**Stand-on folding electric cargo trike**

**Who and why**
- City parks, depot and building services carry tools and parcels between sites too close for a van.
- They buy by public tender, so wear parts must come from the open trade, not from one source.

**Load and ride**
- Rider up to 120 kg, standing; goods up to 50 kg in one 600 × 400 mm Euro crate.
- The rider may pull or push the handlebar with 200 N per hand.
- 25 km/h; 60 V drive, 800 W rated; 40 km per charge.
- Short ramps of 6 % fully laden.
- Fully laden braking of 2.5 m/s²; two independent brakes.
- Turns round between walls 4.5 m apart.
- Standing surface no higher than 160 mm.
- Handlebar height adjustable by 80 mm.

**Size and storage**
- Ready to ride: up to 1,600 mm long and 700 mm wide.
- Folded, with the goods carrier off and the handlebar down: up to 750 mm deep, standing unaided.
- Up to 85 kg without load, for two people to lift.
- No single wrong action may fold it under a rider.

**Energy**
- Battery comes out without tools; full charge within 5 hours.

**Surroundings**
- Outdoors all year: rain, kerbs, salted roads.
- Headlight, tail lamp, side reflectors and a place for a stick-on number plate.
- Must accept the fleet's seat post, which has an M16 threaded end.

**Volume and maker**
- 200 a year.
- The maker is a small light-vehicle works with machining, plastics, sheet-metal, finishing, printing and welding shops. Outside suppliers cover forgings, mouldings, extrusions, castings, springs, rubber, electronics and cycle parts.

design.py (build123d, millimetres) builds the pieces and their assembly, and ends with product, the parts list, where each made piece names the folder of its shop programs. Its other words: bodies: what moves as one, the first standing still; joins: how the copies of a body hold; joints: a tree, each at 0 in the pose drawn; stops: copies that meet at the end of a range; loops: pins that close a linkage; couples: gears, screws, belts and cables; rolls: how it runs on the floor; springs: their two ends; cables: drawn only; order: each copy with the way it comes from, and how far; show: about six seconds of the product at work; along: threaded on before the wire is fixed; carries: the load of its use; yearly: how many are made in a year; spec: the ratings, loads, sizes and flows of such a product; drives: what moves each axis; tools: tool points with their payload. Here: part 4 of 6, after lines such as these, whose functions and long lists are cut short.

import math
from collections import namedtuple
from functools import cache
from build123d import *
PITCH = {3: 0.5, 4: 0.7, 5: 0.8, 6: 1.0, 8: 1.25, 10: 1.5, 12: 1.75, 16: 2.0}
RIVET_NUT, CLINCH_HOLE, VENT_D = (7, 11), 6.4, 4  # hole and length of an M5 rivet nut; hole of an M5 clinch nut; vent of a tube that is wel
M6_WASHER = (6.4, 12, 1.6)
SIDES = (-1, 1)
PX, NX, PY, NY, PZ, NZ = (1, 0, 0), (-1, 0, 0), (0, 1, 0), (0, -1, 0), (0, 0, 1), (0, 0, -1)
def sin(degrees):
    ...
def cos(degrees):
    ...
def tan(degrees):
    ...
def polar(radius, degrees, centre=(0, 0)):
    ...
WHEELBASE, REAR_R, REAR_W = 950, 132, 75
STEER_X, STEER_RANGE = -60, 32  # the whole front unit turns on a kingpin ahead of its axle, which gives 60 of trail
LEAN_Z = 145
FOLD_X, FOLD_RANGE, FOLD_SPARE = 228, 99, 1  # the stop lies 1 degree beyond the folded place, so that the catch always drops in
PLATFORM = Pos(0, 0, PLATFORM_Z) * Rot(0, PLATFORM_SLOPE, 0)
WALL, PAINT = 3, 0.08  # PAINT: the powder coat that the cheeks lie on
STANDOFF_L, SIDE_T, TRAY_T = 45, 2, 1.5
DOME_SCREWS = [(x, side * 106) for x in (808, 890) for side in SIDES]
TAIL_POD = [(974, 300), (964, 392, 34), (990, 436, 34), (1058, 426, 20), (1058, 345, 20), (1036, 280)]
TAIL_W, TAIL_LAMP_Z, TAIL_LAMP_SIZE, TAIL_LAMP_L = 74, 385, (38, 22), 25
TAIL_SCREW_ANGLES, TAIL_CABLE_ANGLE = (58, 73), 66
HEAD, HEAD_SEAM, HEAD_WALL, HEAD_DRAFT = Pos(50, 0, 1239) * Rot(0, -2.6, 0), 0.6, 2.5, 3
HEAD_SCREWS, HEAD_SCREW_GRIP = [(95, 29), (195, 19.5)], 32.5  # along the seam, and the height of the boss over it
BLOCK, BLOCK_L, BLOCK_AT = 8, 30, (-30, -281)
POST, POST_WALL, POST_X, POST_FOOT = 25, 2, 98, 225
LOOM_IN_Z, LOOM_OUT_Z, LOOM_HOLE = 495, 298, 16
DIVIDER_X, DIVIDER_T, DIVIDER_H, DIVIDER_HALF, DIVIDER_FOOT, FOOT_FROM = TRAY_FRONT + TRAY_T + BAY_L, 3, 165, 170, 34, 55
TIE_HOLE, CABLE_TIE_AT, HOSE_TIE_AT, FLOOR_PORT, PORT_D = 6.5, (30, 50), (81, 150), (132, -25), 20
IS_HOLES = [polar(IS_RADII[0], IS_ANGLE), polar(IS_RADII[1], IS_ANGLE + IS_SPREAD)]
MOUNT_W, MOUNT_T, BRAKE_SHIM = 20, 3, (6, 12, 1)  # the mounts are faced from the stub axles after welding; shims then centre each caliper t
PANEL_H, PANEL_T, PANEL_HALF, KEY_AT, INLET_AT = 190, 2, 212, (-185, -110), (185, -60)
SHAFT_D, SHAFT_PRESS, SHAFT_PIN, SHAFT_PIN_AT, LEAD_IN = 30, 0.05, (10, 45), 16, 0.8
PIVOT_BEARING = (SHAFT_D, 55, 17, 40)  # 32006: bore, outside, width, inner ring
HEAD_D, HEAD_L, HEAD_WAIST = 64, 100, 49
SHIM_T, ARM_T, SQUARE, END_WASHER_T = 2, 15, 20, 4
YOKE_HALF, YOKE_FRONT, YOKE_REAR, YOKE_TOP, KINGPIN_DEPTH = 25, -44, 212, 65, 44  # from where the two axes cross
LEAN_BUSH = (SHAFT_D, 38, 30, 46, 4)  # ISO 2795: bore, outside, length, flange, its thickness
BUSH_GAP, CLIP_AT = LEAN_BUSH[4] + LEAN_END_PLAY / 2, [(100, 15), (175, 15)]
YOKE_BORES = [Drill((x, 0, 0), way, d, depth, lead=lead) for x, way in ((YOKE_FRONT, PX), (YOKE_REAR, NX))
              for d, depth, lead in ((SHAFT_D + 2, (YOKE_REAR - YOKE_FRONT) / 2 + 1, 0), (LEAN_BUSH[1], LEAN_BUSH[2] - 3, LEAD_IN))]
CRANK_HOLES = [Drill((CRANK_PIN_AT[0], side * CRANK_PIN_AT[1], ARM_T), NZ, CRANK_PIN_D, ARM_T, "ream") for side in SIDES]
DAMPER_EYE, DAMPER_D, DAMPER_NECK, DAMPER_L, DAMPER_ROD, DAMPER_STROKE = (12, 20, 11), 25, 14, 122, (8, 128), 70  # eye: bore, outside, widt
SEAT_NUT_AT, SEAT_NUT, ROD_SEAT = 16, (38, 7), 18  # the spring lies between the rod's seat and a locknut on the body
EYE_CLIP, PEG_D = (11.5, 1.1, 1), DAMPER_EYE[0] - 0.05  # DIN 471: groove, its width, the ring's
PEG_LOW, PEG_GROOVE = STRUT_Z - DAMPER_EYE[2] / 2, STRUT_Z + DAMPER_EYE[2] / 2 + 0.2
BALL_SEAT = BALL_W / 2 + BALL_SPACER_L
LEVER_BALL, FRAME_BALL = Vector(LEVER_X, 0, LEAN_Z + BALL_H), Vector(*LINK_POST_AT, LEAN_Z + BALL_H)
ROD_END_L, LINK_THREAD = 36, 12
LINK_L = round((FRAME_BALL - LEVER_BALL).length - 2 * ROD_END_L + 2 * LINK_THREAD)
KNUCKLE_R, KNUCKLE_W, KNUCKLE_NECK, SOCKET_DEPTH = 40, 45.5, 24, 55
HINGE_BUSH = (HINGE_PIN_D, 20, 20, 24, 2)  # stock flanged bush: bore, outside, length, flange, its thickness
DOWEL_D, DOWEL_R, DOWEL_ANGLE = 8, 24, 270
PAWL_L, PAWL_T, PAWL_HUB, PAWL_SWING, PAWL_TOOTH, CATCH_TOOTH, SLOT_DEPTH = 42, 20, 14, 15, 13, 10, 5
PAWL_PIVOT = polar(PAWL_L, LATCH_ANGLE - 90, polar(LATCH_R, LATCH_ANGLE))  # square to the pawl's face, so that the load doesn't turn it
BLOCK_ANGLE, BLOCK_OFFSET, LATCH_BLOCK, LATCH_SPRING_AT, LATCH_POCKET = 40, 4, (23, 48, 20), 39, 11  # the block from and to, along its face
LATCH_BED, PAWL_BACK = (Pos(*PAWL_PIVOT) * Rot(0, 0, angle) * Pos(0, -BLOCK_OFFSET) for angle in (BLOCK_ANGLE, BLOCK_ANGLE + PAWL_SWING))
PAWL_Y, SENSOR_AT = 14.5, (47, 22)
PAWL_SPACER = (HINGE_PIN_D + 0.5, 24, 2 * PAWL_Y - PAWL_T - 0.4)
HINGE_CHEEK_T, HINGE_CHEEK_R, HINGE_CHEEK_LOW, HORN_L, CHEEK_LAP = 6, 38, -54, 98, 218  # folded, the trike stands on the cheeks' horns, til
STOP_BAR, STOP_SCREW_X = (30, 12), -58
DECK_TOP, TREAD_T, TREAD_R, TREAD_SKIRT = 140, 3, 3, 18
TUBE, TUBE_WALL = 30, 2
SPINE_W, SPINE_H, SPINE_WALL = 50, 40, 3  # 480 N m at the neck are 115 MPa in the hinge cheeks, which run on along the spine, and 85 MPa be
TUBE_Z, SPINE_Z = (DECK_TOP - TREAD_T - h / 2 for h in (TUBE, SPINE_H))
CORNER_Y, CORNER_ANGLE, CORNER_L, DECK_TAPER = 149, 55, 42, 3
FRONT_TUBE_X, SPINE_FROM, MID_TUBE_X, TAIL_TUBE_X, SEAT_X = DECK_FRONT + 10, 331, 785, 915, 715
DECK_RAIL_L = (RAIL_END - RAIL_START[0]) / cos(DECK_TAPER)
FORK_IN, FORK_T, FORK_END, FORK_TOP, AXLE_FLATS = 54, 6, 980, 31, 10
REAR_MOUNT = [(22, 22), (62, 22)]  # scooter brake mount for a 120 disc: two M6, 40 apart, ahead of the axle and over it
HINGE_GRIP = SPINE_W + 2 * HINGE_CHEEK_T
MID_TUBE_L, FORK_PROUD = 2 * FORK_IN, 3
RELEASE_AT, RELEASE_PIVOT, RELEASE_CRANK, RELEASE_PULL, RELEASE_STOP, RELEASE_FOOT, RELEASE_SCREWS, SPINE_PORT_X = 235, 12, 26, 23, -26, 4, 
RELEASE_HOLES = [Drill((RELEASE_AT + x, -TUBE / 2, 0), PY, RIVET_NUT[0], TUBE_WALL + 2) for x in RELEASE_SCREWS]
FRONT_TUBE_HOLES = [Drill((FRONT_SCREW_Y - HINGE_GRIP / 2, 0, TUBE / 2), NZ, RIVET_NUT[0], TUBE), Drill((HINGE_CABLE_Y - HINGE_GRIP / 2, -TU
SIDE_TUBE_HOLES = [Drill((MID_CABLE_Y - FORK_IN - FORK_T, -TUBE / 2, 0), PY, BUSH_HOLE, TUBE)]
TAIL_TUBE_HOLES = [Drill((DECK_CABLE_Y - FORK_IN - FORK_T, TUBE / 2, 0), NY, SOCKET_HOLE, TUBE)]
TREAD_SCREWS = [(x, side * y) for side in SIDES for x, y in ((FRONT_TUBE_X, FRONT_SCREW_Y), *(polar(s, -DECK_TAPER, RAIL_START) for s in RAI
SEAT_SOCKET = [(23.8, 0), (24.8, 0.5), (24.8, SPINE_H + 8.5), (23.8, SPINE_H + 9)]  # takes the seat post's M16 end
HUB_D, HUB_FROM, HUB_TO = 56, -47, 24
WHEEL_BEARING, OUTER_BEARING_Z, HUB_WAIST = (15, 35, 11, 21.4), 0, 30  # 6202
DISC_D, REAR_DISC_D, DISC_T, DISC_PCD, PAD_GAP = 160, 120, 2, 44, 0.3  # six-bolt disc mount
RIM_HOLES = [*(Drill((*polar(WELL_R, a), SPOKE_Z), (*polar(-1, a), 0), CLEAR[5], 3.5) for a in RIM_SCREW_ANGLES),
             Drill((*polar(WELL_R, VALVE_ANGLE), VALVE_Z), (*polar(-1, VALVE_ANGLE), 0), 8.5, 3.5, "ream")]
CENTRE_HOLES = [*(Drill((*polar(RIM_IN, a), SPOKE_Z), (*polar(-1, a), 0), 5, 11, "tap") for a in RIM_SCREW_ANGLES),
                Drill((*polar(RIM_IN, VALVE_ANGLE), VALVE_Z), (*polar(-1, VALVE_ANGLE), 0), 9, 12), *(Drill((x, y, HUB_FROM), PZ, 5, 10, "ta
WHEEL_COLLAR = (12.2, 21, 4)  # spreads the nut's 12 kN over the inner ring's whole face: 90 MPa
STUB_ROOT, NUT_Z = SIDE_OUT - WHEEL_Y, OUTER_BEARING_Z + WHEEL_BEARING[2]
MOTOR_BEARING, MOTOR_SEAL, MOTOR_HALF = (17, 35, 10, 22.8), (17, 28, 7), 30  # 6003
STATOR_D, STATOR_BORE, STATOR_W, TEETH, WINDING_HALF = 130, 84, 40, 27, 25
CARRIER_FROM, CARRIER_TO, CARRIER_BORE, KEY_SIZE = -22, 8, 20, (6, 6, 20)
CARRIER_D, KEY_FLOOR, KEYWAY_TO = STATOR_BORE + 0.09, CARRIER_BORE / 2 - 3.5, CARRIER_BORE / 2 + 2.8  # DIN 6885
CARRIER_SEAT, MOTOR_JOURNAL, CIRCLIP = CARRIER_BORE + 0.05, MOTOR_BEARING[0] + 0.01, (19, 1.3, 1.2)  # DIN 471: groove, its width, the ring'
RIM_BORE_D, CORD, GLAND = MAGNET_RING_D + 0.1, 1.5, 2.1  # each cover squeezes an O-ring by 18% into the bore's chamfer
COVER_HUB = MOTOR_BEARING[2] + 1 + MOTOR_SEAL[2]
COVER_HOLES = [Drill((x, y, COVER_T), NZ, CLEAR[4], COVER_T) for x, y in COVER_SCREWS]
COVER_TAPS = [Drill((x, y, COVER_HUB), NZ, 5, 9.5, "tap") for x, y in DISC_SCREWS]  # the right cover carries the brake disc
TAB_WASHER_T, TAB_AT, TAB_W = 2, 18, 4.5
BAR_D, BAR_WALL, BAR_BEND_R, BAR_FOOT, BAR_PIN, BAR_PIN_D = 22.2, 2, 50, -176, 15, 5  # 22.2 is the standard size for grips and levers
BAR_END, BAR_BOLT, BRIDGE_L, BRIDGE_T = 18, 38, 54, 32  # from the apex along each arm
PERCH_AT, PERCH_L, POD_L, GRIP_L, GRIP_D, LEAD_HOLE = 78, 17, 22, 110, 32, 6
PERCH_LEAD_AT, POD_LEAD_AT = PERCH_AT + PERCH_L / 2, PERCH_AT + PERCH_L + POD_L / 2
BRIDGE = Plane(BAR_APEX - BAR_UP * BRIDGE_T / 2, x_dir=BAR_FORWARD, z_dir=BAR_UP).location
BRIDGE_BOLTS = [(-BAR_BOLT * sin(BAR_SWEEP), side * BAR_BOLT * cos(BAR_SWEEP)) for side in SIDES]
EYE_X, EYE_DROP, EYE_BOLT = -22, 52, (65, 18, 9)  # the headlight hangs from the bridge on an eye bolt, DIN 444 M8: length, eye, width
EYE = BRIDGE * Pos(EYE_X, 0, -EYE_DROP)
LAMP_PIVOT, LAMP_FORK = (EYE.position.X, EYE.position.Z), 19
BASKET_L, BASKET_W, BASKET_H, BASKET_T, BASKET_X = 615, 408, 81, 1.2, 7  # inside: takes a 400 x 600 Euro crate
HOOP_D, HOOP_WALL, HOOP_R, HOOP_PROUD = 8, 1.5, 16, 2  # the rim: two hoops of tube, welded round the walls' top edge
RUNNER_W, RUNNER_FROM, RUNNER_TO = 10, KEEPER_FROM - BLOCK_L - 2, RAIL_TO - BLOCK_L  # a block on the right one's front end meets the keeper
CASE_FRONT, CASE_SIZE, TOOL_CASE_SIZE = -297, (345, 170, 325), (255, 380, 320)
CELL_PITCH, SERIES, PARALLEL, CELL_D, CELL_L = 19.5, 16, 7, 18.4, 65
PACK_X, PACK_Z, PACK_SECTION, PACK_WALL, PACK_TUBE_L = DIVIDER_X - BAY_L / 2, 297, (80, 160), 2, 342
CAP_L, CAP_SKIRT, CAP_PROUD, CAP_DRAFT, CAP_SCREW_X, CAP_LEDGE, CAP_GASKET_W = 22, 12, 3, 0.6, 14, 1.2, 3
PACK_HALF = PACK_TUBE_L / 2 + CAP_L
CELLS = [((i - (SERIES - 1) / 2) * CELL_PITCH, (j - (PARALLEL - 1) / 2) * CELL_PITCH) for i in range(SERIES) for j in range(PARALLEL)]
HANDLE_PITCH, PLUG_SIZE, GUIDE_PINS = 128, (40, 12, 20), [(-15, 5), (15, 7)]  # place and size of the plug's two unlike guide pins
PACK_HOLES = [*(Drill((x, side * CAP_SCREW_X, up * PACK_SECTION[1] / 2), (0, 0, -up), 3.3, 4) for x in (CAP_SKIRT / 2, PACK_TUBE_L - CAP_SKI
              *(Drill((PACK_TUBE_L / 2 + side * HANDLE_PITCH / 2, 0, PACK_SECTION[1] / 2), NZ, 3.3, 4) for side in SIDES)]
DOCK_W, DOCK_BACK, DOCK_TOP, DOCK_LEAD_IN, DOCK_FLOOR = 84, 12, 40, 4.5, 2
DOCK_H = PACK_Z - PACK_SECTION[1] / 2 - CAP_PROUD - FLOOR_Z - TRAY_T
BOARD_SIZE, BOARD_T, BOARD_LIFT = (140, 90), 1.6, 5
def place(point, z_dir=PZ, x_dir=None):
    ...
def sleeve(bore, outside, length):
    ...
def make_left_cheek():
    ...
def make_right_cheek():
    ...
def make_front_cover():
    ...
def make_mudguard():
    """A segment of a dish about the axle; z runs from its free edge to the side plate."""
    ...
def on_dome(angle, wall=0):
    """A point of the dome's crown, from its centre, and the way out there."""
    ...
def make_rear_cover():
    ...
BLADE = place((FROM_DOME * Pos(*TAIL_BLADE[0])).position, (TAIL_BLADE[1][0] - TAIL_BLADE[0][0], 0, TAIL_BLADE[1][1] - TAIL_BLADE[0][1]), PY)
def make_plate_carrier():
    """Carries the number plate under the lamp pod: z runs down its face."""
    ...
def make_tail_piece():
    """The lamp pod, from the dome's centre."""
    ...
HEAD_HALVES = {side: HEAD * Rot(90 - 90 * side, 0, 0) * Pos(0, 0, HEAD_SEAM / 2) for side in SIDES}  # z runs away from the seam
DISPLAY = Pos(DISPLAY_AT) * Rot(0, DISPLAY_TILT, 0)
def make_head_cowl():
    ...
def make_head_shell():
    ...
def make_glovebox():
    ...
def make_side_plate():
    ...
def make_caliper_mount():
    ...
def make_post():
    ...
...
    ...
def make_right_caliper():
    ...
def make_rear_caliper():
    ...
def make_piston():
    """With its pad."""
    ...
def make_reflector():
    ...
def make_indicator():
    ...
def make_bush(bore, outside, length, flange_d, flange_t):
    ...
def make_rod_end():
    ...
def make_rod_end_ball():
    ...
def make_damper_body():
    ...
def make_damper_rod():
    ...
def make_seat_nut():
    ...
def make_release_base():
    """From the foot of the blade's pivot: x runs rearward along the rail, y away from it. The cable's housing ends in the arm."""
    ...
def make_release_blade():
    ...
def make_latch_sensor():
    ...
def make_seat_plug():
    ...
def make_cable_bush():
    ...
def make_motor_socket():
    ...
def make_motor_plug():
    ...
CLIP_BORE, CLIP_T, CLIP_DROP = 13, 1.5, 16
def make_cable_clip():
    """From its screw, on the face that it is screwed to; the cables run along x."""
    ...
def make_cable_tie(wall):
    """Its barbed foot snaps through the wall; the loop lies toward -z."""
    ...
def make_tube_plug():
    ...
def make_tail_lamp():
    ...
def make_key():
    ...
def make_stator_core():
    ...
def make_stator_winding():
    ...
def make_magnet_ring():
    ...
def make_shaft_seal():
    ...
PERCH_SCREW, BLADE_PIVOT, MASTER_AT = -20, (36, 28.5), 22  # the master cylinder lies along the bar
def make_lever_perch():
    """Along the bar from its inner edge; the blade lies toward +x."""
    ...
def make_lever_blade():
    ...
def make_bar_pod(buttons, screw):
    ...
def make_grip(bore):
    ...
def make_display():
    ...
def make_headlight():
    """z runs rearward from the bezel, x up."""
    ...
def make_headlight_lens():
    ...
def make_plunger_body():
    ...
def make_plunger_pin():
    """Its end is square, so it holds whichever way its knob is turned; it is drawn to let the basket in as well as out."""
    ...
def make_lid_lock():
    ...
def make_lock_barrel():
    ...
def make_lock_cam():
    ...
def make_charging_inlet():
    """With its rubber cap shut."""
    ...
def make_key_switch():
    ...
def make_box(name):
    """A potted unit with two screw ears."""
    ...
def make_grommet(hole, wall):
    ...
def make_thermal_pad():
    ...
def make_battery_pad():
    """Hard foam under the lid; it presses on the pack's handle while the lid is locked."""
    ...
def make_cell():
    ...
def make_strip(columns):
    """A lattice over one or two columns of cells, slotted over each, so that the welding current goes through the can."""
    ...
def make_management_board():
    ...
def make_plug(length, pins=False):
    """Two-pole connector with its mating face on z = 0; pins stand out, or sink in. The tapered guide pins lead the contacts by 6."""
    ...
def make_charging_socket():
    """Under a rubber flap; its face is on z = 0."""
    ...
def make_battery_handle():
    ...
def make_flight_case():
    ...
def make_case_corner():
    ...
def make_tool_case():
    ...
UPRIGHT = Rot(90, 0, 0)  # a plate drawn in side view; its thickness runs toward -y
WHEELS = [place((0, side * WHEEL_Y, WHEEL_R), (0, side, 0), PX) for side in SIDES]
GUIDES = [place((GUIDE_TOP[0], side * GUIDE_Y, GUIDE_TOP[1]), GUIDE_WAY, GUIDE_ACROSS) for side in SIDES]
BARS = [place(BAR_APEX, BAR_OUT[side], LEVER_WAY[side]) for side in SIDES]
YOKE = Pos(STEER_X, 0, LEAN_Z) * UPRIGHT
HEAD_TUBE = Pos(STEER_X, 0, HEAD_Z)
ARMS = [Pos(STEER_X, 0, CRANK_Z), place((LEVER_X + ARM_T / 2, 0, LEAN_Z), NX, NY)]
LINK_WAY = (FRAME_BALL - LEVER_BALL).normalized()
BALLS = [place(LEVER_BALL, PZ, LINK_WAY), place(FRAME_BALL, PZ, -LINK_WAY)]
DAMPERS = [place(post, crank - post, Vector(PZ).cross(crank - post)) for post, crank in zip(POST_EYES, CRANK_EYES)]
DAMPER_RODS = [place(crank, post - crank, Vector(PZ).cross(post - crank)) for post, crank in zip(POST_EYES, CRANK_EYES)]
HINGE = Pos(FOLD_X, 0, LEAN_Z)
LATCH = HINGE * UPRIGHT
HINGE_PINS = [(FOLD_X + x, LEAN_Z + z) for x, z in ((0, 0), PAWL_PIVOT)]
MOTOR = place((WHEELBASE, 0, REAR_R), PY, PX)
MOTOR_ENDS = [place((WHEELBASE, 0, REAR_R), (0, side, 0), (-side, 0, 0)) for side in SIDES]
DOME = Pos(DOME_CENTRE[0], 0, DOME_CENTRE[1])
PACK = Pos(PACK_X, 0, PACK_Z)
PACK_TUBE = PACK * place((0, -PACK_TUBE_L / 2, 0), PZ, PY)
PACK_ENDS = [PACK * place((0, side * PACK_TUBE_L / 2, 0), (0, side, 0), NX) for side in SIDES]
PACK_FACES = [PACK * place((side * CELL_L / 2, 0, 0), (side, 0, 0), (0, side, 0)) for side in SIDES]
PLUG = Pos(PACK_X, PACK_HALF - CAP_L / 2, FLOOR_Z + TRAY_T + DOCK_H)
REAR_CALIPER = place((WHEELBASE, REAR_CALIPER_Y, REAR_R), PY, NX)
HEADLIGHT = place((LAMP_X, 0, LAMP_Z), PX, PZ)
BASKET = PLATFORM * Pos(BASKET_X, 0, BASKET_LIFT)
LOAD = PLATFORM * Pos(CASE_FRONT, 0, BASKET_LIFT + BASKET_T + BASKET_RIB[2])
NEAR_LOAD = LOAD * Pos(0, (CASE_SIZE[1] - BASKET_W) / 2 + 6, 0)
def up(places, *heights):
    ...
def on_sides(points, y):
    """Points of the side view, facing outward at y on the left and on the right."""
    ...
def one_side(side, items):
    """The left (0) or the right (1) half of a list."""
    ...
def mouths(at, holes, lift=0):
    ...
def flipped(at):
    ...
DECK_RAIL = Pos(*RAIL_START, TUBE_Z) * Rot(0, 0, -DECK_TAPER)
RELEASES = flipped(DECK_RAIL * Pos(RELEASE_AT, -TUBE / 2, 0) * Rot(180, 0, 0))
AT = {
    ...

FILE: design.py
    "Lean bush": mouths(YOKE, YOKE_BORES[1::2]),
    "Cable clip": on_sides([(STEER_X + x, LEAN_Z + z) for x, z in CLIP_AT], YOKE_HALF),
    "Pivot inner ring": up([HEAD_TUBE], 0, HEAD_L - PIVOT_BEARING[2]),
    "Pivot spacer": up([HEAD_TUBE], PIVOT_BEARING[2]),
    "Pivot shim": up([HEAD_TUBE], -SHIM_T, HEAD_L),
    "Crank": ARMS[:1],
    "Crank pin": mouths(ARMS[0], CRANK_HOLES),
    "Lean lever": ARMS[1:],
    "End washer": up(ARMS, ARM_T),
    "End screw": up(ARMS, ARM_T + END_WASHER_T),
    "Rod end": BALLS,
    "Rod end ball": BALLS,
    "Ball spacer": [at * place((0, 0, side * BALL_SEAT), (0, 0, -side)) for at in BALLS for side in SIDES],
    "Ball screw": up(BALLS, BALL_SEAT),
    "Lean link": [place((LEVER_BALL + FRAME_BALL - LINK_WAY * LINK_L) / 2, LINK_WAY)],
    "Link nut": [at * place((ROD_END_L, 0, 0), PX) for at in BALLS],
    "Damper body": DAMPERS,
    "Damper rod": DAMPER_RODS,
    "Seat nut": up(DAMPERS, SEAT_NUT_AT),
    "Centring spring": up(DAMPERS, SEAT_NUT_AT + SEAT_NUT[1]),
    "Eye clip": [Pos(eye.X, eye.Y, PEG_GROOVE) for eye in POST_EYES + CRANK_EYES],
    "Knuckle": [HINGE * Pos(0, KNUCKLE_W / 2, 0) * UPRIGHT],
    "Hinge bush": on_sides([(FOLD_X, LEAN_Z)], KNUCKLE_W / 2),
    "Fold pin": [HINGE * place((DOWEL_R * cos(DOWEL_ANGLE), -30, DOWEL_R * sin(DOWEL_ANGLE)), PY)],

    "Hinge cheek": [HINGE * Pos(0, y, 0) * UPRIGHT for y in (-SPINE_W / 2, HINGE_GRIP / 2)],
    "Hinge pin": [place((x, HINGE_GRIP / 2, z), NY) for x, z in HINGE_PINS],
    "Hinge washer": one_side(0, on_sides(HINGE_PINS, HINGE_GRIP / 2)),
    "Hinge nut": one_side(0, on_sides(HINGE_PINS, HINGE_GRIP / 2 + 2.5)),
    "Latch block": [LATCH * LATCH_BED * Pos(0, 0, -SPINE_W / 2)],
    "Stop bar": [LATCH * Pos(STOP_SCREW_X, HINGE_CHEEK_LOW + STOP_BAR[1] / 2, -SPINE_W / 2)],
    "Stop screw": [HINGE * place((STOP_SCREW_X, 0, HINGE_CHEEK_LOW), NZ)],
    "Stop nut": [HINGE * Pos(STOP_SCREW_X, 0, HINGE_CHEEK_LOW + STOP_BAR[1])],
    "Safety catch": up([LATCH], PAWL_Y - PAWL_T / 2),
    "Latch pawl": up([LATCH], -PAWL_Y - PAWL_T / 2),
    "Latch spring": [LATCH * LATCH_BED * place((LATCH_SPRING_AT, -LATCH_POCKET, -side * PAWL_Y), PY) for side in SIDES],
    "Pawl spacer": [LATCH * Pos(*PAWL_PIVOT, -PAWL_SPACER[2] / 2)],
    "Release base": RELEASES,
    "Release blade": [at * Pos(0, RELEASE_PIVOT, 0) for at in RELEASES],
    "Release rivet nut": [at for rail in flipped(DECK_RAIL) for at in mouths(rail, RELEASE_HOLES)],
    "Release screw": [at for rail in flipped(DECK_RAIL) for at in mouths(rail, RELEASE_HOLES, RELEASE_FOOT)],
    "Spine grommet": on_sides([(SPINE_PORT_X, SPINE_Z)], SPINE_W / 2),
    "Sensor nut": [HINGE * place((SENSOR_AT[0], HINGE_GRIP / 2, SENSOR_AT[1]), PY)],
    "Latch sensor": [HINGE * place((SENSOR_AT[0], SPINE_W / 2 + 0.3, SENSOR_AT[1]), PY)],
    "Spine": [Pos(SPINE_FROM, 0, SPINE_Z)],
    "Front tube": flipped(place((FRONT_TUBE_X, HINGE_GRIP / 2, TUBE_Z), PZ, PY)),
    "Corner tube": flipped(Pos(FRONT_TUBE_X, CORNER_Y, TUBE_Z) * Rot(0, 0, CORNER_ANGLE)),
    "Deck rail": flipped(DECK_RAIL),
    "Tube plug": flipped(DECK_RAIL * place((DECK_RAIL_L, 0, 0), PX, PY)),
    "Mid tube": [place((MID_TUBE_X, -MID_TUBE_L / 2, SPINE_Z), PZ, PY)],
    "Side tube": flipped(place((MID_TUBE_X, FORK_IN + FORK_T, TUBE_Z), PZ, PY)),
    "Tail tube": flipped(place((TAIL_TUBE_X, FORK_IN + FORK_T, TUBE_Z), PZ, PY)),
    "Fork arm": [Pos(WHEELBASE, y, REAR_R) * UPRIGHT for y in (-FORK_IN, FORK_IN + FORK_T)],
    "Seat socket": [Pos(SEAT_X, 0, SPINE_Z - SPINE_H / 2)],
    "Seat plug": [Pos(SEAT_X, 0, SPINE_Z - SPINE_H / 2 + SEAT_SOCKET[-1][1])],
    "Tread plate": [Pos(0, 0, DECK_TOP - TREAD_T)],
    "Deck rivet nut": [Pos(x, y, DECK_TOP - TREAD_T) for x, y in TREAD_SCREWS],
    "Tread screw": [Pos(x, y, DECK_TOP) for x, y in TREAD_SCREWS],
    "Tread nut": [place((x, y, DECK_TOP - TREAD_T), NZ) for x, y in DOME_SCREWS],
    "Rear cover": [DOME],
    "Rear cover screw": [Pos(x, y, DECK_TOP + WALL) for x, y in DOME_SCREWS],
    "Tail piece": [DOME],
    "Plate carrier": [DOME * BLADE],
    "Tail screw": [DOME * place(on_dome(a, WALL + 0.06)[0], -on_dome(a)[1]) for a in TAIL_SCREW_ANGLES],
    "Tail lamp": [place((TAIL_POD[3][0] - 5, 0, TAIL_LAMP_Z), PX, PY)],

    "Motor axle": [MOTOR],
    "Axle key": [MOTOR * place((KEY_FLOOR, 0, KEY_Z), PX, PY)],
    "Stator carrier": [MOTOR],
    "Circlip": up([MOTOR], CARRIER_FROM - CIRCLIP[2]),
    "Stator core": [MOTOR],
    "Stator winding": [MOTOR],
    "Hall board": [MOTOR * Pos(0, 0, WINDING_HALF) * Rot(0, 0, 180)],
    "Motor rim": [MOTOR],
    "Magnet ring": [MOTOR],
    "Rear tyre": [MOTOR],
    "Motor cover": up(MOTOR_ENDS, MOTOR_HALF),
    "Cover seal": up(MOTOR_ENDS, MOTOR_HALF - CORD / 2),
    "Motor inner ring": up(MOTOR_ENDS, MOTOR_HALF),
    "Shaft seal": up(MOTOR_ENDS, MOTOR_HALF + COVER_HUB - MOTOR_SEAL[2]),
    "Motor screw": [at for end in up(MOTOR_ENDS, MOTOR_HALF) for at in mouths(end, COVER_HOLES)],
    "Rear disc": up(MOTOR_ENDS[1:], MOTOR_HALF + COVER_HUB),
    "Rear disc screw": mouths(MOTOR_ENDS[1] * Pos(0, 0, MOTOR_HALF), COVER_TAPS, DISC_T),
    "Rear caliper": [REAR_CALIPER],
    "Rear piston": [REAR_CALIPER * Pos(*polar(*REAR_PAD_AT), REAR_DISC_AT + DISC_T + PAD_GAP)],
    "Rear caliper screw": [REAR_CALIPER * Pos(x, y, LUG_T) for x, y in REAR_MOUNT],
    "Rear caliper shim": [REAR_CALIPER * Pos(x, y, -BRAKE_SHIM[2]) for x, y in REAR_MOUNT],
    "Tab washer": up(MOTOR_ENDS, FORK_IN + FORK_T),
    "Axle nut": up(MOTOR_ENDS, FORK_IN + FORK_T + TAB_WASHER_T),

    "Wheel centre": WHEELS,
    "Rim": WHEELS,
    "Front tyre": WHEELS,
    "Rim screw": [at for wheel in WHEELS for at in mouths(wheel, RIM_HOLES[:-1])],
    "Valve": [at for wheel in WHEELS for at in mouths(wheel, RIM_HOLES[-1:])],
    "Wheel inner ring": up(WHEELS, HUB_FROM, OUTER_BEARING_Z),
    "Wheel spacer": up(WHEELS, HUB_FROM + WHEEL_BEARING[2]),
    "Brake disc": up(WHEELS, HUB_FROM - DISC_T),
    "Disc screw": [at for wheel in WHEELS for at in mouths(wheel, CENTRE_HOLES[-6:], DISC_T)],
    "Wheel collar": up(WHEELS, NUT_Z),
    "Wheel nut": up(WHEELS, NUT_Z + WHEEL_COLLAR[2]),
    "Hub cap": up(WHEELS, HUB_TO),

    "Left upright": [Location()],
    "Right upright": [Location()],
    "Bar pin": [at * place((-14, 0, BAR_FOOT + BAR_PIN), PX) for at in GUIDES],
    "Bridge": [BRIDGE],
    "Bridge bolt": [BRIDGE * Pos(x, y, BRIDGE_T) for x, y in BRIDGE_BOLTS],
    "Bridge nut": [BRIDGE * place((x, y, 0), NZ) for x, y in BRIDGE_BOLTS],
    "Head cowl": [HEAD_HALVES[1]],
    "Head shell": [HEAD_HALVES[-1]],

    "Head insert": [HEAD_HALVES[1] * place((x, 0, z), NZ) for x, z in HEAD_SCREWS],
    "Head spacer": [HEAD_HALVES[1] * place((x, 0, z), NZ) for x, z in HEAD_SCREWS],
    "Head screw": [HEAD_HALVES[1] * place((x, 0, z - HEAD_SCREW_GRIP), NZ) for x, z in HEAD_SCREWS],
    "Display": [DISPLAY],
    "Headlight": [HEADLIGHT],
    "Headlight lens": [HEADLIGHT],
    "Eye bolt": [EYE],
    "Eye bolt nut": [BRIDGE * place((EYE_X, 0, 0), NZ)],
    "Headlight screw": on_sides([LAMP_PIVOT], LAMP_FORK / 2)[:1],
    "Headlight nut": on_sides([LAMP_PIVOT], LAMP_FORK / 2)[1:],
    "Lever perch": up(BARS, PERCH_AT),
    "Lever blade": [at * Pos(BLADE_PIVOT[0], 0, PERCH_AT + BLADE_PIVOT[1]) for at in BARS],
    "Perch screw": [at * place((PERCH_SCREW, 6, PERCH_AT + PERCH_L / 2), PY) for at in BARS],
    "Pod screw": [at * place((0, -side * (BAR_D / 2 + 10), POD_LEAD_AT), (0, -side, 0)) for side, at in zip(SIDES, BARS)],
    "Switch pod": up(BARS[:1], PERCH_AT + PERCH_L),
    "Grip": up(BARS[:1], PERCH_AT + PERCH_L + POD_L),
    "Throttle housing": up(BARS[1:], PERCH_AT + PERCH_L),
    "Throttle grip": up(BARS[1:], PERCH_AT + PERCH_L + POD_L),

    "Basket": [BASKET],
    "Basket hoop": [BASKET * Pos(0, 0, BASKET_H - HOOP_D / 2) * Rot(0, 0, angle) for angle in (180, 0)],
    "Runner": [PLATFORM * Pos(RUNNER_FROM, side * (BASKET_W / 2 + BASKET_T + RUNNER_W / 2), BLOCK / 2) for side in SIDES],
    "Flight case": [NEAR_LOAD],
    "Case corner": [NEAR_LOAD],
    "Tool case": [LOAD * Pos(CASE_SIZE[0] + 6, 0, 0)],

    "Battery case": [PACK_TUBE],
    "Battery cap": PACK_ENDS,
    "Cap gasket": PACK_ENDS,
    "Cap screw": mouths(PACK_TUBE, PACK_HOLES[:-2], CAP_PROUD + CAP_SKIRT / 2 * tan(CAP_DRAFT)),
    "Cell holder": PACK_FACES,
    "Cell": [PACK * place((way * -CELL_L / 2, y, z), (way, 0, 0)) for k, (y, z) in enumerate(CELLS) for way in [SIDES[k // PARALLEL % 2]]],
    "Cell strip": [at * Pos((k - SERIES / 2) * CELL_PITCH, 0, 0) for at, first in zip(PACK_FACES, (2, 1)) for k in range(first, SERIES, 2)],
    "End strip": [PACK_FACES[0] * Pos(side * CELLS[0][0], 0, 0) for side in SIDES],
    "Management board": [PACK_ENDS[1] * place((0, 0, CAP_L - 3), NZ, NX)],
    "Battery plug": [PLUG],
    "Charging socket": [PACK * Pos(0, CAP_L / 2 - PACK_HALF, PACK_SECTION[1] / 2 + CAP_PROUD)],
    "Battery handle": [PACK * place((0, 0, PACK_SECTION[1] / 2), PZ, PY)],
    "Handle screw": mouths(PACK_TUBE, PACK_HOLES[-2:], 4),
}
BUSHED = [("Front tube", 0, FRONT_TUBE_HOLES[1:]), ("Front tube", 1, FRONT_TUBE_HOLES[1:]), ("Side tube", 0, SIDE_TUBE_HOLES), ("Side tube", 1, SIDE_TUBE_HOLES)]
AT["Cable bush"] = [at for tube, k, holes in BUSHED for at in mouths(AT[tube][k], holes)]
AT["Motor socket"] = mouths(AT["Tail tube"][1], TAIL_TUBE_HOLES)
AT["Motor plug"] = up(AT["Motor socket"], -TUBE - 4.5)
AT["Clip screw"] = up(AT["Cable clip"], CLIP_T)
AT["Rail rivet nut"] = [*AT["Indicator"], *up(AT["Glovebox screw"], -WALL), *up(AT["Panel screw"], -PANEL_T)]
NUT_RAILS = (1, 1, 1, 1, 2, 2, 3, 3)
for bearing in ("Pivot", "Wheel", "Motor"):
    AT[f"{bearing} outer ring"] = AT[f"{bearing} inner ring"]


def copies(name, piece):
    return [at * piece for at in AT[name]]


if __name__ == "__main__":
    assembly = Compound(children=[
        *copies("Side plate", make_side_plate()),  # Side plate
        *copies("Post", make_post()),  # Post
        *copies("Guide tube", make_guide_tube()),  # Guide tube
        *copies("Spacer block", make_spacer_block()),  # Spacer block
        *copies("Keeper", make_keeper()),  # Keeper
        *copies("Axle tube", make_axle_tube()),  # Axle tube
        *copies("Stub axle", make_stub_axle()),  # Stub axle
        *copies("Cross beam", make_cross_beam()),  # Cross beam
        *copies("Head tube", make_head_tube()),  # Head tube
        *copies("Side rail", make_side_rail()),  # Side rail
        *copies("Cross rail", make_cross_rail()),  # Cross rail
        *copies("Battery tray", make_battery_tray()),  # Battery tray
        *copies("Nose plate", make_nose_plate()),  # Nose plate
        *copies("Link post", make_link_post()),  # Link post
        *copies("Stop post", make_stop_post()),  # Stop post
        *copies("Spring post", make_spring_post()),  # Spring post
        *copies("Side nut", make_clinch_nut(5, 6.4, 8.7)),  # Side nut
        *copies("Loom grommet", make_grommet(LOOM_HOLE, POST_WALL)),  # Loom grommet
        *copies("Grommet", make_grommet(PORT_D, TRAY_T)),  # Grommet
        *copies("Cable tie", make_cable_tie(TRAY_T)),  # Cable tie
        *copies("Standoff", sleeve(5, 7.1, STANDOFF_L)),  # Standoff
        *copies("Left cheek", make_left_cheek()),  # Left cheek
        *copies("Right cheek", make_right_cheek()),  # Right cheek
        *copies("Cheek screw", make_screw("ISO7380", 5, 8)),  # Cheek screw
        *copies("Reflector", make_reflector()),  # Reflector
        *copies("Mudguard", make_mudguard()),  # Mudguard
        *copies("Mudguard screw", make_screw("ISO7380", 5, 8)),  # Mudguard screw
        *copies("Front cover", make_front_cover()),  # Front cover
        *copies("Front cover screw", make_screw("ISO7380", 5, 12)),  # Front cover screw
        *copies("Indicator", make_indicator()),  # Indicator
        *copies("Glovebox", make_glovebox()),  # Glovebox
        *copies("Glovebox screw", make_screw("ISO7380", 5, 12)),  # Glovebox screw
        *copies("Rear panel", make_rear_panel()),  # Rear panel
        *copies("Panel screw", make_screw("ISO7380", 5, 10)),  # Panel screw
        *copies("Key switch", make_key_switch()),  # Key switch
        *copies("Charging inlet", make_charging_inlet()),  # Charging inlet
        *copies("Panel nut", make_nut(16, 24, 8)),  # Panel nut
        *copies("Lid", make_lid()),  # Lid
        *copies("Lid lock", make_lid_lock()),  # Lid lock
        *copies("Lock barrel", make_lock_barrel()),  # Lock barrel
        *copies("Lock nut", make_nut(16, 24, 8)),  # Lock nut
        *copies("Lock cam", make_lock_cam()),  # Lock cam
        *copies("Lock screw", make_screw("ISO7380", 4, 8)),  # Lock screw
        *copies("Battery pad", make_battery_pad()),  # Battery pad
        *copies("Lid rod", make_lid_rod()),  # Lid rod
        *copies("Lid nut", make_nut(6, 10, 5.2, 7)),  # Lid nut
        *copies("Bar clamp", make_bar_clamp()),  # Bar clamp
        *copies("Clamp screw", make_screw("ISO4762", 6, 35)),  # Clamp screw
        *copies("Plunger body", make_plunger_body()),  # Plunger body
        *copies("Plunger pin", make_plunger_pin()),  # Plunger pin
        *copies("Plunger nut", make_nut(12, 18, 6)),  # Plunger nut
        *copies("Left caliper", make_left_caliper()),  # Left caliper
        *copies("Right caliper", make_right_caliper()),  # Right caliper
        *copies("Front piston", make_piston()),  # Front piston
        *copies("Caliper mount", make_caliper_mount()),  # Caliper mount
        *copies("Caliper shim", sleeve(*BRAKE_SHIM)),  # Caliper shim
        *copies("Caliper washer", sleeve(*M6_WASHER)),  # Caliper washer
        *copies("Caliper screw", make_screw("ISO4762", 6, 16)),  # Caliper screw
        *copies("Divider", make_divider()),  # Divider
        *copies("Divider nut", make_clinch_nut(4, 5.4, 7.9)),  # Divider nut
        *copies("Foot nut", make_clinch_nut(5, 6.4, 8.7)),  # Foot nut
        *copies("Lead tie", make_cable_tie(DIVIDER_T)),  # Lead tie
        *copies("Foot screw", make_screw("ISO7380", 5, 8)),  # Foot screw
        *copies("Controller plate", make_controller_plate()),  # Controller plate
        *copies("Plate screw", make_screw("ISO7380", 4, 10)),  # Plate screw
        *copies("Thermal pad", make_thermal_pad()),  # Thermal pad
        *copies("Board spacer", sleeve(3.2, 6, BOARD_LIFT)),  # Board spacer
        *copies("Controller board", make_controller_board()),  # Controller board
        *copies("Board screw", make_screw("ISO7045", 3, 10)),  # Board screw
        *copies("Controller cover", make_controller_cover()),  # Controller cover
        *copies("Controller gasket", make_controller_gasket()),  # Controller gasket
        *copies("Lead seal", make_lead_seal()),  # Lead seal
        *copies("Controller screw", make_screw("ISO7380", 4, 12)),  # Controller screw
        *copies("Converter", make_box("Converter")),  # Converter
        *copies("Alarm", make_box("Alarm")),  # Alarm
        *copies("Contactor", make_box("Contactor")),  # Contactor
        *copies("Fuse holder", make_box("Fuse holder")),  # Fuse holder
        *copies("Unit screw", make_screw("ISO7380", 4, 8)),  # Unit screw
        *copies("Battery dock", make_battery_dock()),  # Battery dock
        *copies("Dock screw", make_screw("TAPPING", 4.2, 13)),  # Dock screw
        *copies("Battery socket", make_plug(DOCK_H - DOCK_FLOOR, pins=True)),  # Battery socket
        *copies("Pivot shaft", make_pivot_shaft()),  # Pivot shaft
        *copies("Lean shaft", make_lean_shaft()),  # Lean shaft
        *copies("Shaft pin", make_spring_pin(*SHAFT_PIN)),  # Shaft pin
        *copies("Lean housing", make_lean_housing()),  # Lean housing
        *copies("Lean bush", make_bush(*LEAN_BUSH)),  # Lean bush
        *copies("Cable clip", make_cable_clip()),  # Cable clip
        *copies("Clip screw", make_screw("ISO7380", 5, 8)),  # Clip screw
        *copies("Pivot inner ring", make_inner_ring(PIVOT_BEARING)),  # Pivot inner ring
        *copies("Pivot spacer", make_pivot_spacer()),  # Pivot spacer
        *copies("Pivot shim", make_pivot_shim()),  # Pivot shim
        *copies("Crank", make_crank()),  # Crank
        *copies("Crank pin", make_crank_pin()),  # Crank pin
        *copies("Lean lever", make_lean_lever()),  # Lean lever
        *copies("End washer", make_end_washer()),  # End washer
        *copies("End screw", make_screw("ISO4762", 10, 25)),  # End screw
        *copies("Rod end", make_rod_end()),  # Rod end
        *copies("Rod end ball", make_rod_end_ball()),  # Rod end ball
        *copies("Ball spacer", make_ball_spacer()),  # Ball spacer
        *copies("Ball screw", make_screw("ISO4762", 8, 35)),  # Ball screw
        *copies("Lean link", make_lean_link()),  # Lean link
        *copies("Link nut", make_nut(8, 13, 4)),  # Link nut
        *copies("Centring spring", make_centring_spring()),  # Centring spring
        *copies("Damper body", make_damper_body()),  # Damper body
        *copies("Damper rod", make_damper_rod()),  # Damper rod
        *copies("Seat nut", make_seat_nut()),  # Seat nut
        *copies("Eye clip", make_circlip(*EYE_CLIP)),  # Eye clip
        *copies("Knuckle", make_knuckle()),  # Knuckle
        *copies("Hinge bush", make_bush(*HINGE_BUSH)),  # Hinge bush
        *copies("Fold pin", make_spring_pin(DOWEL_D, 60)),  # Fold pin
        *copies("Hinge cheek", make_hinge_cheek()),  # Hinge cheek
        *copies("Hinge pin", make_hinge_pin()),  # Hinge pin
        *copies("Hinge washer", sleeve(13, 24, 2.5)),  # Hinge washer
        *copies("Hinge nut", make_nut(12, 18, 10.8, 14.4)),  # Hinge nut
        *copies("Latch block", make_latch_block()),  # Latch block
        *copies("Stop bar", make_stop_bar()),  # Stop bar
        *copies("Stop screw", make_set_screw(10, 30)),  # Stop screw
        *copies("Stop nut", make_nut(10, 16, 5)),  # Stop nut
        *copies("Safety catch", make_safety_catch()),  # Safety catch
        *copies("Latch pawl", make_latch_pawl()),  # Latch pawl
        *copies("Latch spring", make_latch_spring()),  # Latch spring
        *copies("Pawl spacer", make_pawl_spacer()),  # Pawl spacer
        *copies("Release base", make_release_base()),  # Release base
        *copies("Release blade", make_release_blade()),  # Release blade
        *copies("Release rivet nut", make_rivet_nut()),  # Release rivet nut
        *copies("Release screw", make_screw("ISO7380", 5, 12)),  # Release screw
        *copies("Spine grommet", make_grommet(PORT_D, SPINE_WALL)),  # Spine grommet
        *copies("Sensor nut", make_nut(8, 13, 4)),  # Sensor nut
        *copies("Latch sensor", make_latch_sensor()),  # Latch sensor
        *copies("Spine", make_spine()),  # Spine
        *copies("Front tube", make_front_tube()),  # Front tube
        *copies("Corner tube", make_corner_tube()),  # Corner tube
        *copies("Deck rail", make_deck_rail()),  # Deck rail
        *copies("Tube plug", make_tube_plug()),  # Tube plug
        *copies("Mid tube", make_mid_tube()),  # Mid tube
        *copies("Side tube", make_side_tube()),  # Side tube
        *copies("Tail tube", make_tail_tube()),  # Tail tube
        *copies("Fork arm", make_fork_arm()),  # Fork arm
        *copies("Seat socket", make_seat_socket()),  # Seat socket
        *copies("Seat plug", make_seat_plug()),  # Seat plug
        *copies("Tread plate", make_tread_plate()),  # Tread plate
        *copies("Deck rivet nut", make_rivet_nut()),  # Deck rivet nut
        *copies("Tread screw", make_screw("ISO7380", 5, 12)),  # Tread screw
        *copies("Tread nut", make_clinch_nut(5, 6.4, 8.7)),  # Tread nut
        *copies("Rear cover", make_rear_cover()),  # Rear cover
        *copies("Rear cover screw", make_screw("ISO7380", 5, 10)),  # Rear cover screw
        *copies("Tail piece", make_tail_piece()),  # Tail piece
        *copies("Plate carrier", make_plate_carrier()),  # Plate carrier
        *copies("Tail screw", make_screw("TAPPING", 4.2, 13)),  # Tail screw
        *copies("Tail lamp", make_tail_lamp()),  # Tail lamp
        *copies("Motor axle", make_motor_axle()),  # Motor axle
        *copies("Axle key", make_key()),  # Axle key
        *copies("Stator carrier", make_stator_carrier()),  # Stator carrier
        *copies("Circlip", make_circlip(*CIRCLIP)),  # Circlip
        *copies("Stator core", make_stator_core()),  # Stator core
        *copies("Stator winding", make_stator_winding()),  # Stator winding
        *copies("Hall board", make_hall_board()),  # Hall board
        *copies("Motor rim", make_motor_rim()),  # Motor rim
        *copies("Magnet ring", make_magnet_ring()),  # Magnet ring
        *copies("Rear tyre", make_rear_tyre()),  # Rear tyre
        *copies("Motor cover", make_motor_cover()),  # Motor cover
        *copies("Cover seal", make_cover_seal()),  # Cover seal
        *copies("Motor inner ring", make_inner_ring(MOTOR_BEARING)),  # Motor inner ring
        *copies("Shaft seal", make_shaft_seal()),  # Shaft seal
        *copies("Motor screw", make_screw("ISO4762", 4, 12)),  # Motor screw
        *copies("Rear disc", make_rear_disc()),  # Rear disc
        *copies("Rear disc screw", make_screw("ISO7380", 5, 10)),  # Rear disc screw
        *copies("Rear caliper", make_rear_caliper()),  # Rear caliper
        *copies("Rear piston", make_piston()),  # Rear piston
        *copies("Rear caliper screw", make_screw("ISO4762", 6, 16)),  # Rear caliper screw
        *copies("Rear caliper shim", sleeve(*BRAKE_SHIM)),  # Rear caliper shim
        *copies("Tab washer", make_tab_washer()),  # Tab washer
        *copies("Axle nut", make_nut(14, 21, 12.8, 17)),  # Axle nut
        *copies("Wheel centre", make_wheel_centre()),  # Wheel centre
        *copies("Rim", make_rim()),  # Rim
        *copies("Front tyre", make_front_tyre()),  # Front tyre
        *copies("Rim screw", make_screw("ISO7380", 5, 12)),  # Rim screw
        *copies("Valve", make_valve()),  # Valve
        *copies("Wheel inner ring", make_inner_ring(WHEEL_BEARING)),  # Wheel inner ring
        *copies("Wheel spacer", make_wheel_spacer()),  # Wheel spacer
        *copies("Brake disc", make_brake_disc()),  # Brake disc
        *copies("Disc screw", make_screw("ISO7380", 5, 10)),  # Disc screw
        *copies("Wheel collar", make_wheel_collar()),  # Wheel collar
        *copies("Wheel nut", make_nut(12, 18, 10.8, 14.4)),  # Wheel nut
        *copies("Hub cap", make_hub_cap()),  # Hub cap
        *copies("Left upright", make_left_upright()),  # Left upright
        *copies("Right upright", make_right_upright()),  # Right upright
        *copies("Bar pin", make_spring_pin(BAR_PIN_D, 28)),  # Bar pin
        *copies("Bridge", make_bridge()),  # Bridge
        *copies("Bridge bolt", make_screw("ISO4762", 6, 40)),  # Bridge bolt
        *copies("Bridge nut", make_nut(6, 10, 5.2, 7)),  # Bridge nut
        *copies("Head cowl", make_head_cowl()),  # Head cowl
        *copies("Head shell", make_head_shell()),  # Head shell
        *copies("Head insert", make_insert()),  # Head insert
        *copies("Head spacer", sleeve(4.3, 8, HEAD_SCREW_GRIP - HEAD_WALL)),  # Head spacer
        *copies("Head screw", make_screw("ISO4762", 4, 40)),  # Head screw
        *copies("Display", make_display()),  # Display
        *copies("Headlight", make_headlight()),  # Headlight
        *copies("Headlight lens", make_headlight_lens()),  # Headlight lens
        *copies("Eye bolt", make_eye_bolt()),  # Eye bolt
        *copies("Eye bolt nut", make_nut(8, 13, 4)),  # Eye bolt nut
        *copies("Headlight screw", make_screw("ISO4762", 8, 30)),  # Headlight screw
        *copies("Headlight nut", make_nut(8, 13, 6.8, 9.1)),  # Headlight nut
        *copies("Lever perch", make_lever_perch()),  # Lever perch
        *copies("Lever blade", make_lever_blade()),  # Lever blade
        *copies("Perch screw", make_screw("ISO4762", 4, 12)),  # Perch screw
        *copies("Pod screw", make_set_screw(4, 10)),  # Pod screw
        *copies("Switch pod", make_bar_pod((165, 215), 90)),  # Switch pod
        *copies("Grip", make_grip(BAR_D - 0.6)),  # Grip
        *copies("Throttle housing", make_bar_pod((), 270)),  # Throttle housing
        *copies("Throttle grip", make_grip(BAR_D + 0.4)),  # Throttle grip
        *copies("Basket", make_basket()),  # Basket
        *copies("Basket hoop", make_basket_hoop()),  # Basket hoop
        *copies("Runner", make_runner()),  # Runner
        *copies("Flight case", make_flight_case()),  # Flight case
        *copies("Case corner", make_case_corner()),  # Case corner
        *copies("Tool case", make_tool_case()),  # Tool case
        *copies("Battery case", make_battery_case()),  # Battery case
        *copies("Battery cap", make_battery_cap()),  # Battery cap
        *copies("Cap gasket", make_cap_gasket()),  # Cap gasket
        *copies("Cap screw", make_screw("TAPPING", 4.2, 9.5)),  # Cap screw
        *copies("Cell holder", make_cell_holder()),  # Cell holder
        *copies("Cell", make_cell()),  # Cell
        *copies("Cell strip", make_strip(2)),  # Cell strip
        *copies("End strip", make_strip(1)),  # End strip
        *copies("Management board", make_management_board()),  # Management board
        *copies("Battery plug", make_plug(PLUG_SIZE[2])),  # Battery plug
        *copies("Charging socket", make_charging_socket()),  # Charging socket
        *copies("Battery handle", make_battery_handle()),  # Battery handle
        *copies("Handle screw", make_screw("TAPPING", 4.2, 9.5)),  # Handle screw
        *copies("Cable bush", make_cable_bush()),  # Cable bush
        *copies("Motor socket", make_motor_socket()),  # Motor socket
        *copies("Motor plug", make_motor_plug()),  # Motor plug
        *copies("Rail rivet nut", make_rivet_nut()),  # Rail rivet nut
        *copies("Pivot outer ring", make_outer_ring(PIVOT_BEARING)),  # Pivot outer ring
        *copies("Wheel outer ring", make_outer_ring(WHEEL_BEARING)),  # Wheel outer ring
        *copies("Motor outer ring", make_outer_ring(MOTOR_BEARING)),  # Motor outer ring
    ])


# ======== The product

def made(material, finish, **more):
    return {"material": material, "finish": finish, **more}


def unit(name, finish, material, grams, **more):
    return {"bought": name, "finish": finish, "material": material, "grams": grams, **more}


def thread(d, start, end, male=False, pitch=None):
    return {"male": male, "d": d, "pitch": pitch or PITCH[d], "from": list(start), "to": list(end)}


def all_of(*names):
    return [f"{name}-{k + 1}" for name in names for k in range(len(AT[name]))]


def half_of(side, *names):
    """The copies of the left (0) or the right (1) half."""
    return [copy for name in names for copy in one_side(side, all_of(name))]


def place_of(copy):
    name, _, number = copy.rpartition("-")
    return AT[name][int(number) - 1]


def axis_of(copy, way=PZ):
    at = place_of(copy)
    return (at * Pos(way)).position - at.position


def put(copies_, way=None, travel=40, **more):
    step = {"put": [copies_] if isinstance(copies_, str) else list(copies_), **more}
    return step | {"from": list(way), "travel": travel} if way else step


def along(copies_, travel=30, way=PZ):
    """A step for each copy, along its own axis; those that come the same way share one."""
    steps = {}
    for copy in copies_:
        steps.setdefault(tuple(round(v, 6) for v in axis_of(copy, way)), []).append(copy)
    return [put(group_, direction, travel) for direction, group_ in steps.items()]


def group(name, *steps):
    return {"group": name, "steps": list(steps)}


def rings(bearing, k):
    return [f"{bearing} inner ring-{k}", f"{bearing} outer ring-{k}"]


def joined(how, first, seconds):
    return [[first, second, how] for second in seconds]


def pairs(how, first, second):
    return [[a, b, how] for a, b in zip(all_of(first), all_of(second))]


BLACK, WHITE, ZINC, STAINLESS, NYLON = "black paint", "white plastic", "zinc steel", "stainless steel", "dark grey plastic"
S235, S355, CRMO, AL6061, AL5052 = "mild steel S235", "structural steel S355", "alloy steel 42CrMo4", "aluminium 6061-T6", "aluminium 5052-H32"
STATOR = "wound stator 130 x 40, 27 teeth, for a 60 V 800 W brushless hub motor"
FRONT_CALIPERS, REAR_BRAKE = "twin hydraulic disc brake calipers, left and right, IS mount, piston 22, with hoses", "hydraulic scooter brake caliper for a 120 disc, piston 22, with hose"
BRAKE_LEVER, CAM_LOCK = "hydraulic brake lever 22.2 with parking catch and cut-off switch; piston 16 on the right, for twin calipers, and 11 on the left", "cam lock M16x1, grip 38"
HEAD_BEARING, NICKEL_STRIP = "tapered roller bearing 32006 with dust seal", "slotted nickel cell connector 0.2, pitch 19.5"
THROTTLE, INDEX_PLUNGER, ROD_END = "Hall twist throttle 22.2, 5 V", "index plunger M12x1.5, pin 6", "rod end SI8 T/K, M8"
RIVET_NUT_M5 = unit("flush rivet nut M5 x 11", ZINC, "steel", 1.6, threads=[thread(5, (0, 0, 0), (0, 0, -RIVET_NUT[1]))])
DAMPER = "hydraulic coil-over damper, 3 N s/mm both ways, stroke 70, eyes 12, body M25x1.5"
RELEASE = "bolt-on hand lever with adjuster, for a Bowden cable with 10 of pull"
LAMP, CASE = "LED headlight 12 V 6 W", "flight case 345 x 170 x 325"

MADE = {
    "Side plate": made(S235, BLACK),
    "Post": made(S235, BLACK),
    "Guide tube": made(S355, BLACK),
    "Spacer block": made(S235, BLACK),
    "Keeper": made(S235, BLACK),
    "Axle tube": made(S355, BLACK),
    "Stub axle": made(CRMO, BLACK),
    "Cross beam": made(S355, BLACK),
    "Head tube": made(S355, BLACK),
    "Side rail": made(S235, BLACK),
    "Cross rail": made(S235, BLACK),
    "Battery tray": made("steel DC01", BLACK),
    "Nose plate": made("steel DC01", BLACK),
    "Link post": made(S355, BLACK),
    "Stop post": made(S355, BLACK),
    "Spring post": made(S355, BLACK),
    "Left cheek": made("ABS", WHITE),
    "Right cheek": made("ABS", WHITE),
    "Mudguard": made("ABS", "black plastic"),
    "Front cover": made("ABS", WHITE),
    "Glovebox": made("ABS", "black plastic"),
    "Rear panel": made(AL5052, BLACK),
    "Lid": made(AL5052, BLACK),
    "Lid rod": made("stainless steel 304", STAINLESS),
    "Bar clamp": made(AL6061, BLACK),
    "Divider": made(AL5052, "aluminium"),
    "Controller plate": made(AL6061, "aluminium"),
    "Controller board": made("FR4", "green plastic"),
    "Controller cover": made("PA12", NYLON),
    "Controller gasket": made("foam", "black foam"),
    "Lead seal": made("foam", "black foam"),
    "Battery dock": made("ABS", NYLON),
    "Pivot shaft": made(CRMO, "blackened steel"),
    "Lean shaft": made(CRMO, "blackened steel"),
    "Lean housing": made(AL6061, BLACK),
    "Pivot spacer": made(S235, ZINC),
    "Pivot shim": made(S235, ZINC),
    "Crank": made(S355, ZINC),
    "Crank pin": made(S355, ZINC),
    "Lean lever": made(CRMO, ZINC),
    "End washer": made(S355, ZINC),
    "Ball spacer": made(CRMO, ZINC),
    "Lean link": made("stainless steel 304", STAINLESS),
    "Centring spring": made("spring steel", "blackened steel"),
    "Knuckle": made("steel C45", ZINC),
    "Hinge cheek": made(S355, BLACK),
    "Hinge pin": made(CRMO, ZINC),
    "Latch block": made(S355, BLACK),
    "Stop bar": made(S355, BLACK),
    "Safety catch": made(CRMO, ZINC),
    "Latch pawl": made(CRMO, ZINC),
    "Latch spring": made("spring steel", "blackened steel"),
    "Spine": made(S355, BLACK),
    "Front tube": made(S235, BLACK),
    "Corner tube": made(S235, BLACK),
    "Deck rail": made(S235, BLACK),
    "Mid tube": made(S355, BLACK),
    "Tail tube": made(S235, BLACK),
    "Fork arm": made(S355, BLACK),
    "Seat socket": made(S235, BLACK),
    "Tread plate": made(AL5052, "aluminium"),
    "Rear cover": made("ABS", WHITE),
    "Tail piece": made("PA12", BLACK),
    "Plate carrier": made("PA12", BLACK),
    "Motor axle": made(CRMO, "blackened steel"),
    "Stator carrier": made(AL6061, "aluminium"),
    "Hall board": made("FR4", "green plastic"),
    "Motor rim": made(AL6061, "dark grey paint"),
    "Motor cover": made(AL6061, BLACK),
    "Rear disc": made("stainless steel 420", STAINLESS),
    "Tab washer": made(S235, ZINC),
    "Wheel centre": made("aluminium A356", BLACK),
    "Rim": made("aluminium 6063-T6", "aluminium"),
    "Wheel spacer": made(S235, ZINC),
    "Brake disc": made("stainless steel 420", STAINLESS),
    "Left upright": made("stainless steel 304", STAINLESS),
    "Right upright": made("stainless steel 304", STAINLESS),
    "Bridge": made(AL6061, "aluminium"),
    "Head cowl": made("ASA", WHITE),
    "Head shell": made("ASA", WHITE),
    "Basket": made("steel DC01", BLACK),
    "Runner": made(S235, BLACK),
    "Battery case": made("aluminium 6063-T6", "aluminium"),
    "Battery cap": made("PC-ABS V0", NYLON),
    "Cell holder": made("ABS V0", NYLON),
    "Cap gasket": made("foam", "black foam"),
    "Caliper mount": made(S235, BLACK),
    "Wheel collar": made(CRMO, ZINC),
    "Pawl spacer": made(S235, ZINC),
    "Side tube": made(S235, BLACK),
    "Basket hoop": made(S235, BLACK),
}

BOUGHT = {
    "Cheek screw": {"bought": "ISO7380 M5x8", "finish": "blackened steel"},
    "Mudguard screw": {"bought": "ISO7380 M5x8", "finish": "blackened steel"},
    "Front cover screw": {"bought": "ISO7380 M5x12"},
    "Glovebox screw": {"bought": "ISO7380 M5x12"},
    "Panel screw": {"bought": "ISO7380 M5x10", "finish": "blackened steel"},
    "Foot screw": {"bought": "ISO7380 M5x8"},
    "Tread screw": {"bought": "ISO7380 M5x12"},
    "Release screw": {"bought": "ISO7380 M5x12"},
    "Rear cover screw": {"bought": "ISO7380 M5x10", "finish": "blackened steel"},
    "Rim screw": {"bought": "ISO7380 M5x12"},
    "Disc screw": {"bought": "ISO7380 M5x10"},
    "Rear disc screw": {"bought": "ISO7380 M5x10"},
    "Clip screw": {"bought": "ISO7380 M5x8"},
    "Clamp screw": {"bought": "ISO4762 M6x35", "finish": "blackened steel"},
    "Caliper screw": {"bought": "ISO4762 M6x16"},
    "Caliper washer": {"bought": "ISO7089 M6"},
    "Rear caliper screw": {"bought": "ISO4762 M6x16"},
    "Bridge bolt": {"bought": "ISO4762 M6x40"},
    "Headlight screw": {"bought": "ISO4762 M8x30", "finish": "blackened steel"},
    "End screw": {"bought": "ISO4762 M10x25"},
    "Ball screw": {"bought": "ISO4762 M8x35"},
    "Head screw": {"bought": "ISO4762 M4x40"},
    "Motor screw": {"bought": "ISO4762 M4x12"},
    "Controller screw": {"bought": "ISO7380 M4x12"},
    "Unit screw": {"bought": "ISO7380 M4x8"},
    "Plate screw": {"bought": "ISO7380 M4x10"},
    "Lock screw": {"bought": "ISO7380 M4x8"},
    "Handle screw": {"bought": "TAPPING 4.2x9.5"},
    "Board screw": {"bought": "ISO7045 M3x10"},
    "Dock screw": {"bought": "TAPPING 4.2x13"},
    "Cap screw": {"bought": "TAPPING 4.2x9.5"},
    "Tail screw": {"bought": "TAPPING 4.2x13"},
    "Lid nut": {"bought": "ISO7040 M6"},
    "Bridge nut": {"bought": "ISO7040 M6"},
    "Headlight nut": {"bought": "ISO7040 M8"},
    "Wheel nut": {"bought": "ISO7040 M12"},
    "Hinge nut": {"bought": "ISO7040 M12"},
    "Axle nut": {"bought": "ISO10511 M14x1.5"},
    "Link nut": {"bought": "ISO4035 M8"},
    "Stop nut": {"bought": "ISO4035 M10"},
    "Eye bolt nut": {"bought": "ISO4035 M8"},
    "Sensor nut": {"bought": "ISO4035 M8x1"},
    "Plunger nut": {"bought": "ISO4035 M12x1.5"},
    "Panel nut": {"bought": "ISO4035 M16x1"},
    "Lock nut": {"bought": "ISO4035 M16x1"},
    "Hinge washer": {"bought": "ISO7089 M12"},
    "Standoff": {"bought": "STANDOFF M5x45"},
    "Divider nut": {"bought": "CLINCH M4"},
    "Foot nut": {"bought": "CLINCH M5"},
    "Tread nut": {"bought": "CLINCH M5"},
    "Side nut": {"bought": "CLINCH M5"},
    "Cover seal": {"bought": "ORING 145x1.5"},
    "Head insert": {"bought": "INSERT M4x8"},
    "Perch screw": {"bought": "ISO4762 M4x12"},
    "Pod screw": {"bought": "ISO4026 M4x10"},
    "Stop screw": {"bought": "ISO4026 M10x30"},
    "Wheel inner ring": {"bought": "BEARING 6202"},
    "Wheel outer ring": {"bought": "BEARING 6202"},
    "Motor inner ring": {"bought": "BEARING 6003"},
    "Motor outer ring": {"bought": "BEARING 6003"},
    "Pivot inner ring": unit(HEAD_BEARING, "steel", "bearing steel 100Cr6", 70),
    "Pivot outer ring": unit(HEAD_BEARING, "steel", "bearing steel 100Cr6", 100),
    "Front tyre": unit("wire-bead pneumatic tyre 16 x 2.5 (64-305) with tube and rim tape", "black rubber", "rubber NR", 1250),
    "Rear tyre": unit("puncture-proof tyre 10 x 3 for a 6.5 inch rim", "black rubber", "rubber NR", 1300),
    "Valve": unit("tyre valve, 8.5 rim hole", "chrome", "brass", 9),
    "Hub cap": unit("snap-in hub cap for a 35 bore", "black plastic", "PP", 6),

    **{f"{name} caliper": unit(FRONT_CALIPERS, BLACK, "aluminium", 170, threads=[thread(6, (-side * x, y, 0), (-side * x, y, LUG_T + 1)) for x, y in IS_HOLES]) for side, name in zip(SIDES, ("Left", "Right"))},
    "Front piston": unit(FRONT_CALIPERS, "steel", "steel", 15),
    "Rear caliper": unit(REAR_BRAKE, BLACK, "aluminium", 160),
    "Rear piston": unit(REAR_BRAKE, "steel", "steel", 15),
    **dict.fromkeys(("Caliper shim", "Rear caliper shim"), unit("pack of shim washers DIN 988 6 x 12, in leaves of 0.1 to 0.5", STAINLESS, "stainless steel 304", 0.7)),
    "Reflector": unit("amber side reflector 60 with M5 stud", "#b5401a plastic", "acrylic", 22, threads=[thread(5, (0, 0, 0), (0, 0, -12), True)]),
    "Indicator": unit("LED turn indicator 12 V 1 W with M5 stud", "chrome", "ABS", 30, threads=[thread(5, (0, 0, 0), (0, 0, -12), True)]),
    "Rail rivet nut": RIVET_NUT_M5,
    "Deck rivet nut": RIVET_NUT_M5,
    "Fold pin": unit("slotted spring pin ISO 8752 8 x 60", "blackened steel", "spring steel", 14),
    "Shaft pin": unit("slotted spring pin ISO 8752 10 x 45", "blackened steel", "spring steel", 17),
    "Bar pin": unit("slotted spring pin ISO 8752 5 x 28", "blackened steel", "spring steel", 2.5),
    "Circlip": unit("circlip DIN 471 20 x 1.2", "blackened steel", "spring steel", 1.3, flexible=True),
    "Eye clip": unit("circlip DIN 471 12 x 1", "blackened steel", "spring steel", 0.5, flexible=True),
    "Damper body": unit(DAMPER, BLACK, "aluminium", 150, threads=[thread(DAMPER_D, (0, 0, DAMPER_NECK), (0, 0, DAMPER_NECK + 30), True, 1.5)]),
    "Damper rod": unit(DAMPER, "chrome", "steel", 85),
    "Seat nut": unit("slotted locknut KM5, M25x1.5", "blackened steel", "steel", 25, threads=[thread(DAMPER_D, (0, 0, 0), (0, 0, SEAT_NUT[1]), pitch=1.5)]),
    "Release base": unit(RELEASE, "black plastic", "PA6-GF30", 22),
    "Release blade": unit(RELEASE, BLACK, "aluminium", 24),
    "Release rivet nut": RIVET_NUT_M5,
    "Spine grommet": unit("grommet for a 20 hole in a wall of 3", "black rubber", "rubber EPDM", 1.5),
    "Eye bolt": unit("eye bolt DIN 444 B M8 x 65, 8.8", "blackened steel", "steel", 36, threads=[thread(8, (0, 0, EYE_BOLT[0] - 22), (0, 0, EYE_BOLT[0]), True)]),
    "Loom grommet": unit("grommet for a 16 hole", "black rubber", "rubber EPDM", 1),
    "Cable tie": unit("cable tie with push-mount foot for a 6.5 hole in a wall of 1.5", "black plastic", "PA6", 1.5),
    "Lead tie": unit("cable tie with push-mount foot for a 6.5 hole in a wall of 3", "black plastic", "PA6", 1.5),
    "Cable clip": unit("P-clip 13 x 12, M5", "black plastic", "PA6", 2),
    "Motor socket": unit("keyed 9-pole motor socket for a 14 hole, sealed", "black plastic", "PA6 V0", 8),
    "Motor plug": unit("keyed 9-pole motor plug 11.5, moulded on its lead", "black plastic", "PA6 V0", 6),
    "Lean bush": unit("flanged sintered bronze bush 30 x 38 x 30", "bronze", "sintered bronze", 100),
    "Hinge bush": unit("flanged sintered bronze bush 16 x 20 x 20", "bronze", "sintered bronze", 20),
    "Rod end": unit(ROD_END, ZINC, "steel", 36, threads=[thread(8, (ROD_END_L, 0, 0), (ROD_END_L - 16, 0, 0))]),
    "Rod end ball": unit(ROD_END, "chrome", "steel", 10),
    "Latch sensor": unit("inductive sensor M8x1 with its lead at the side, range 2, make contact, 12 V 200 mA", "nickel", "brass", 7, threads=[thread(8, (0, 0, 0), (0, 0, 18), True, 1.0)]),
    "Seat plug": unit("screw plug M16", "chrome", "steel", 45, threads=[thread(16, (0, 0, 0), (0, 0, -14), True)]),
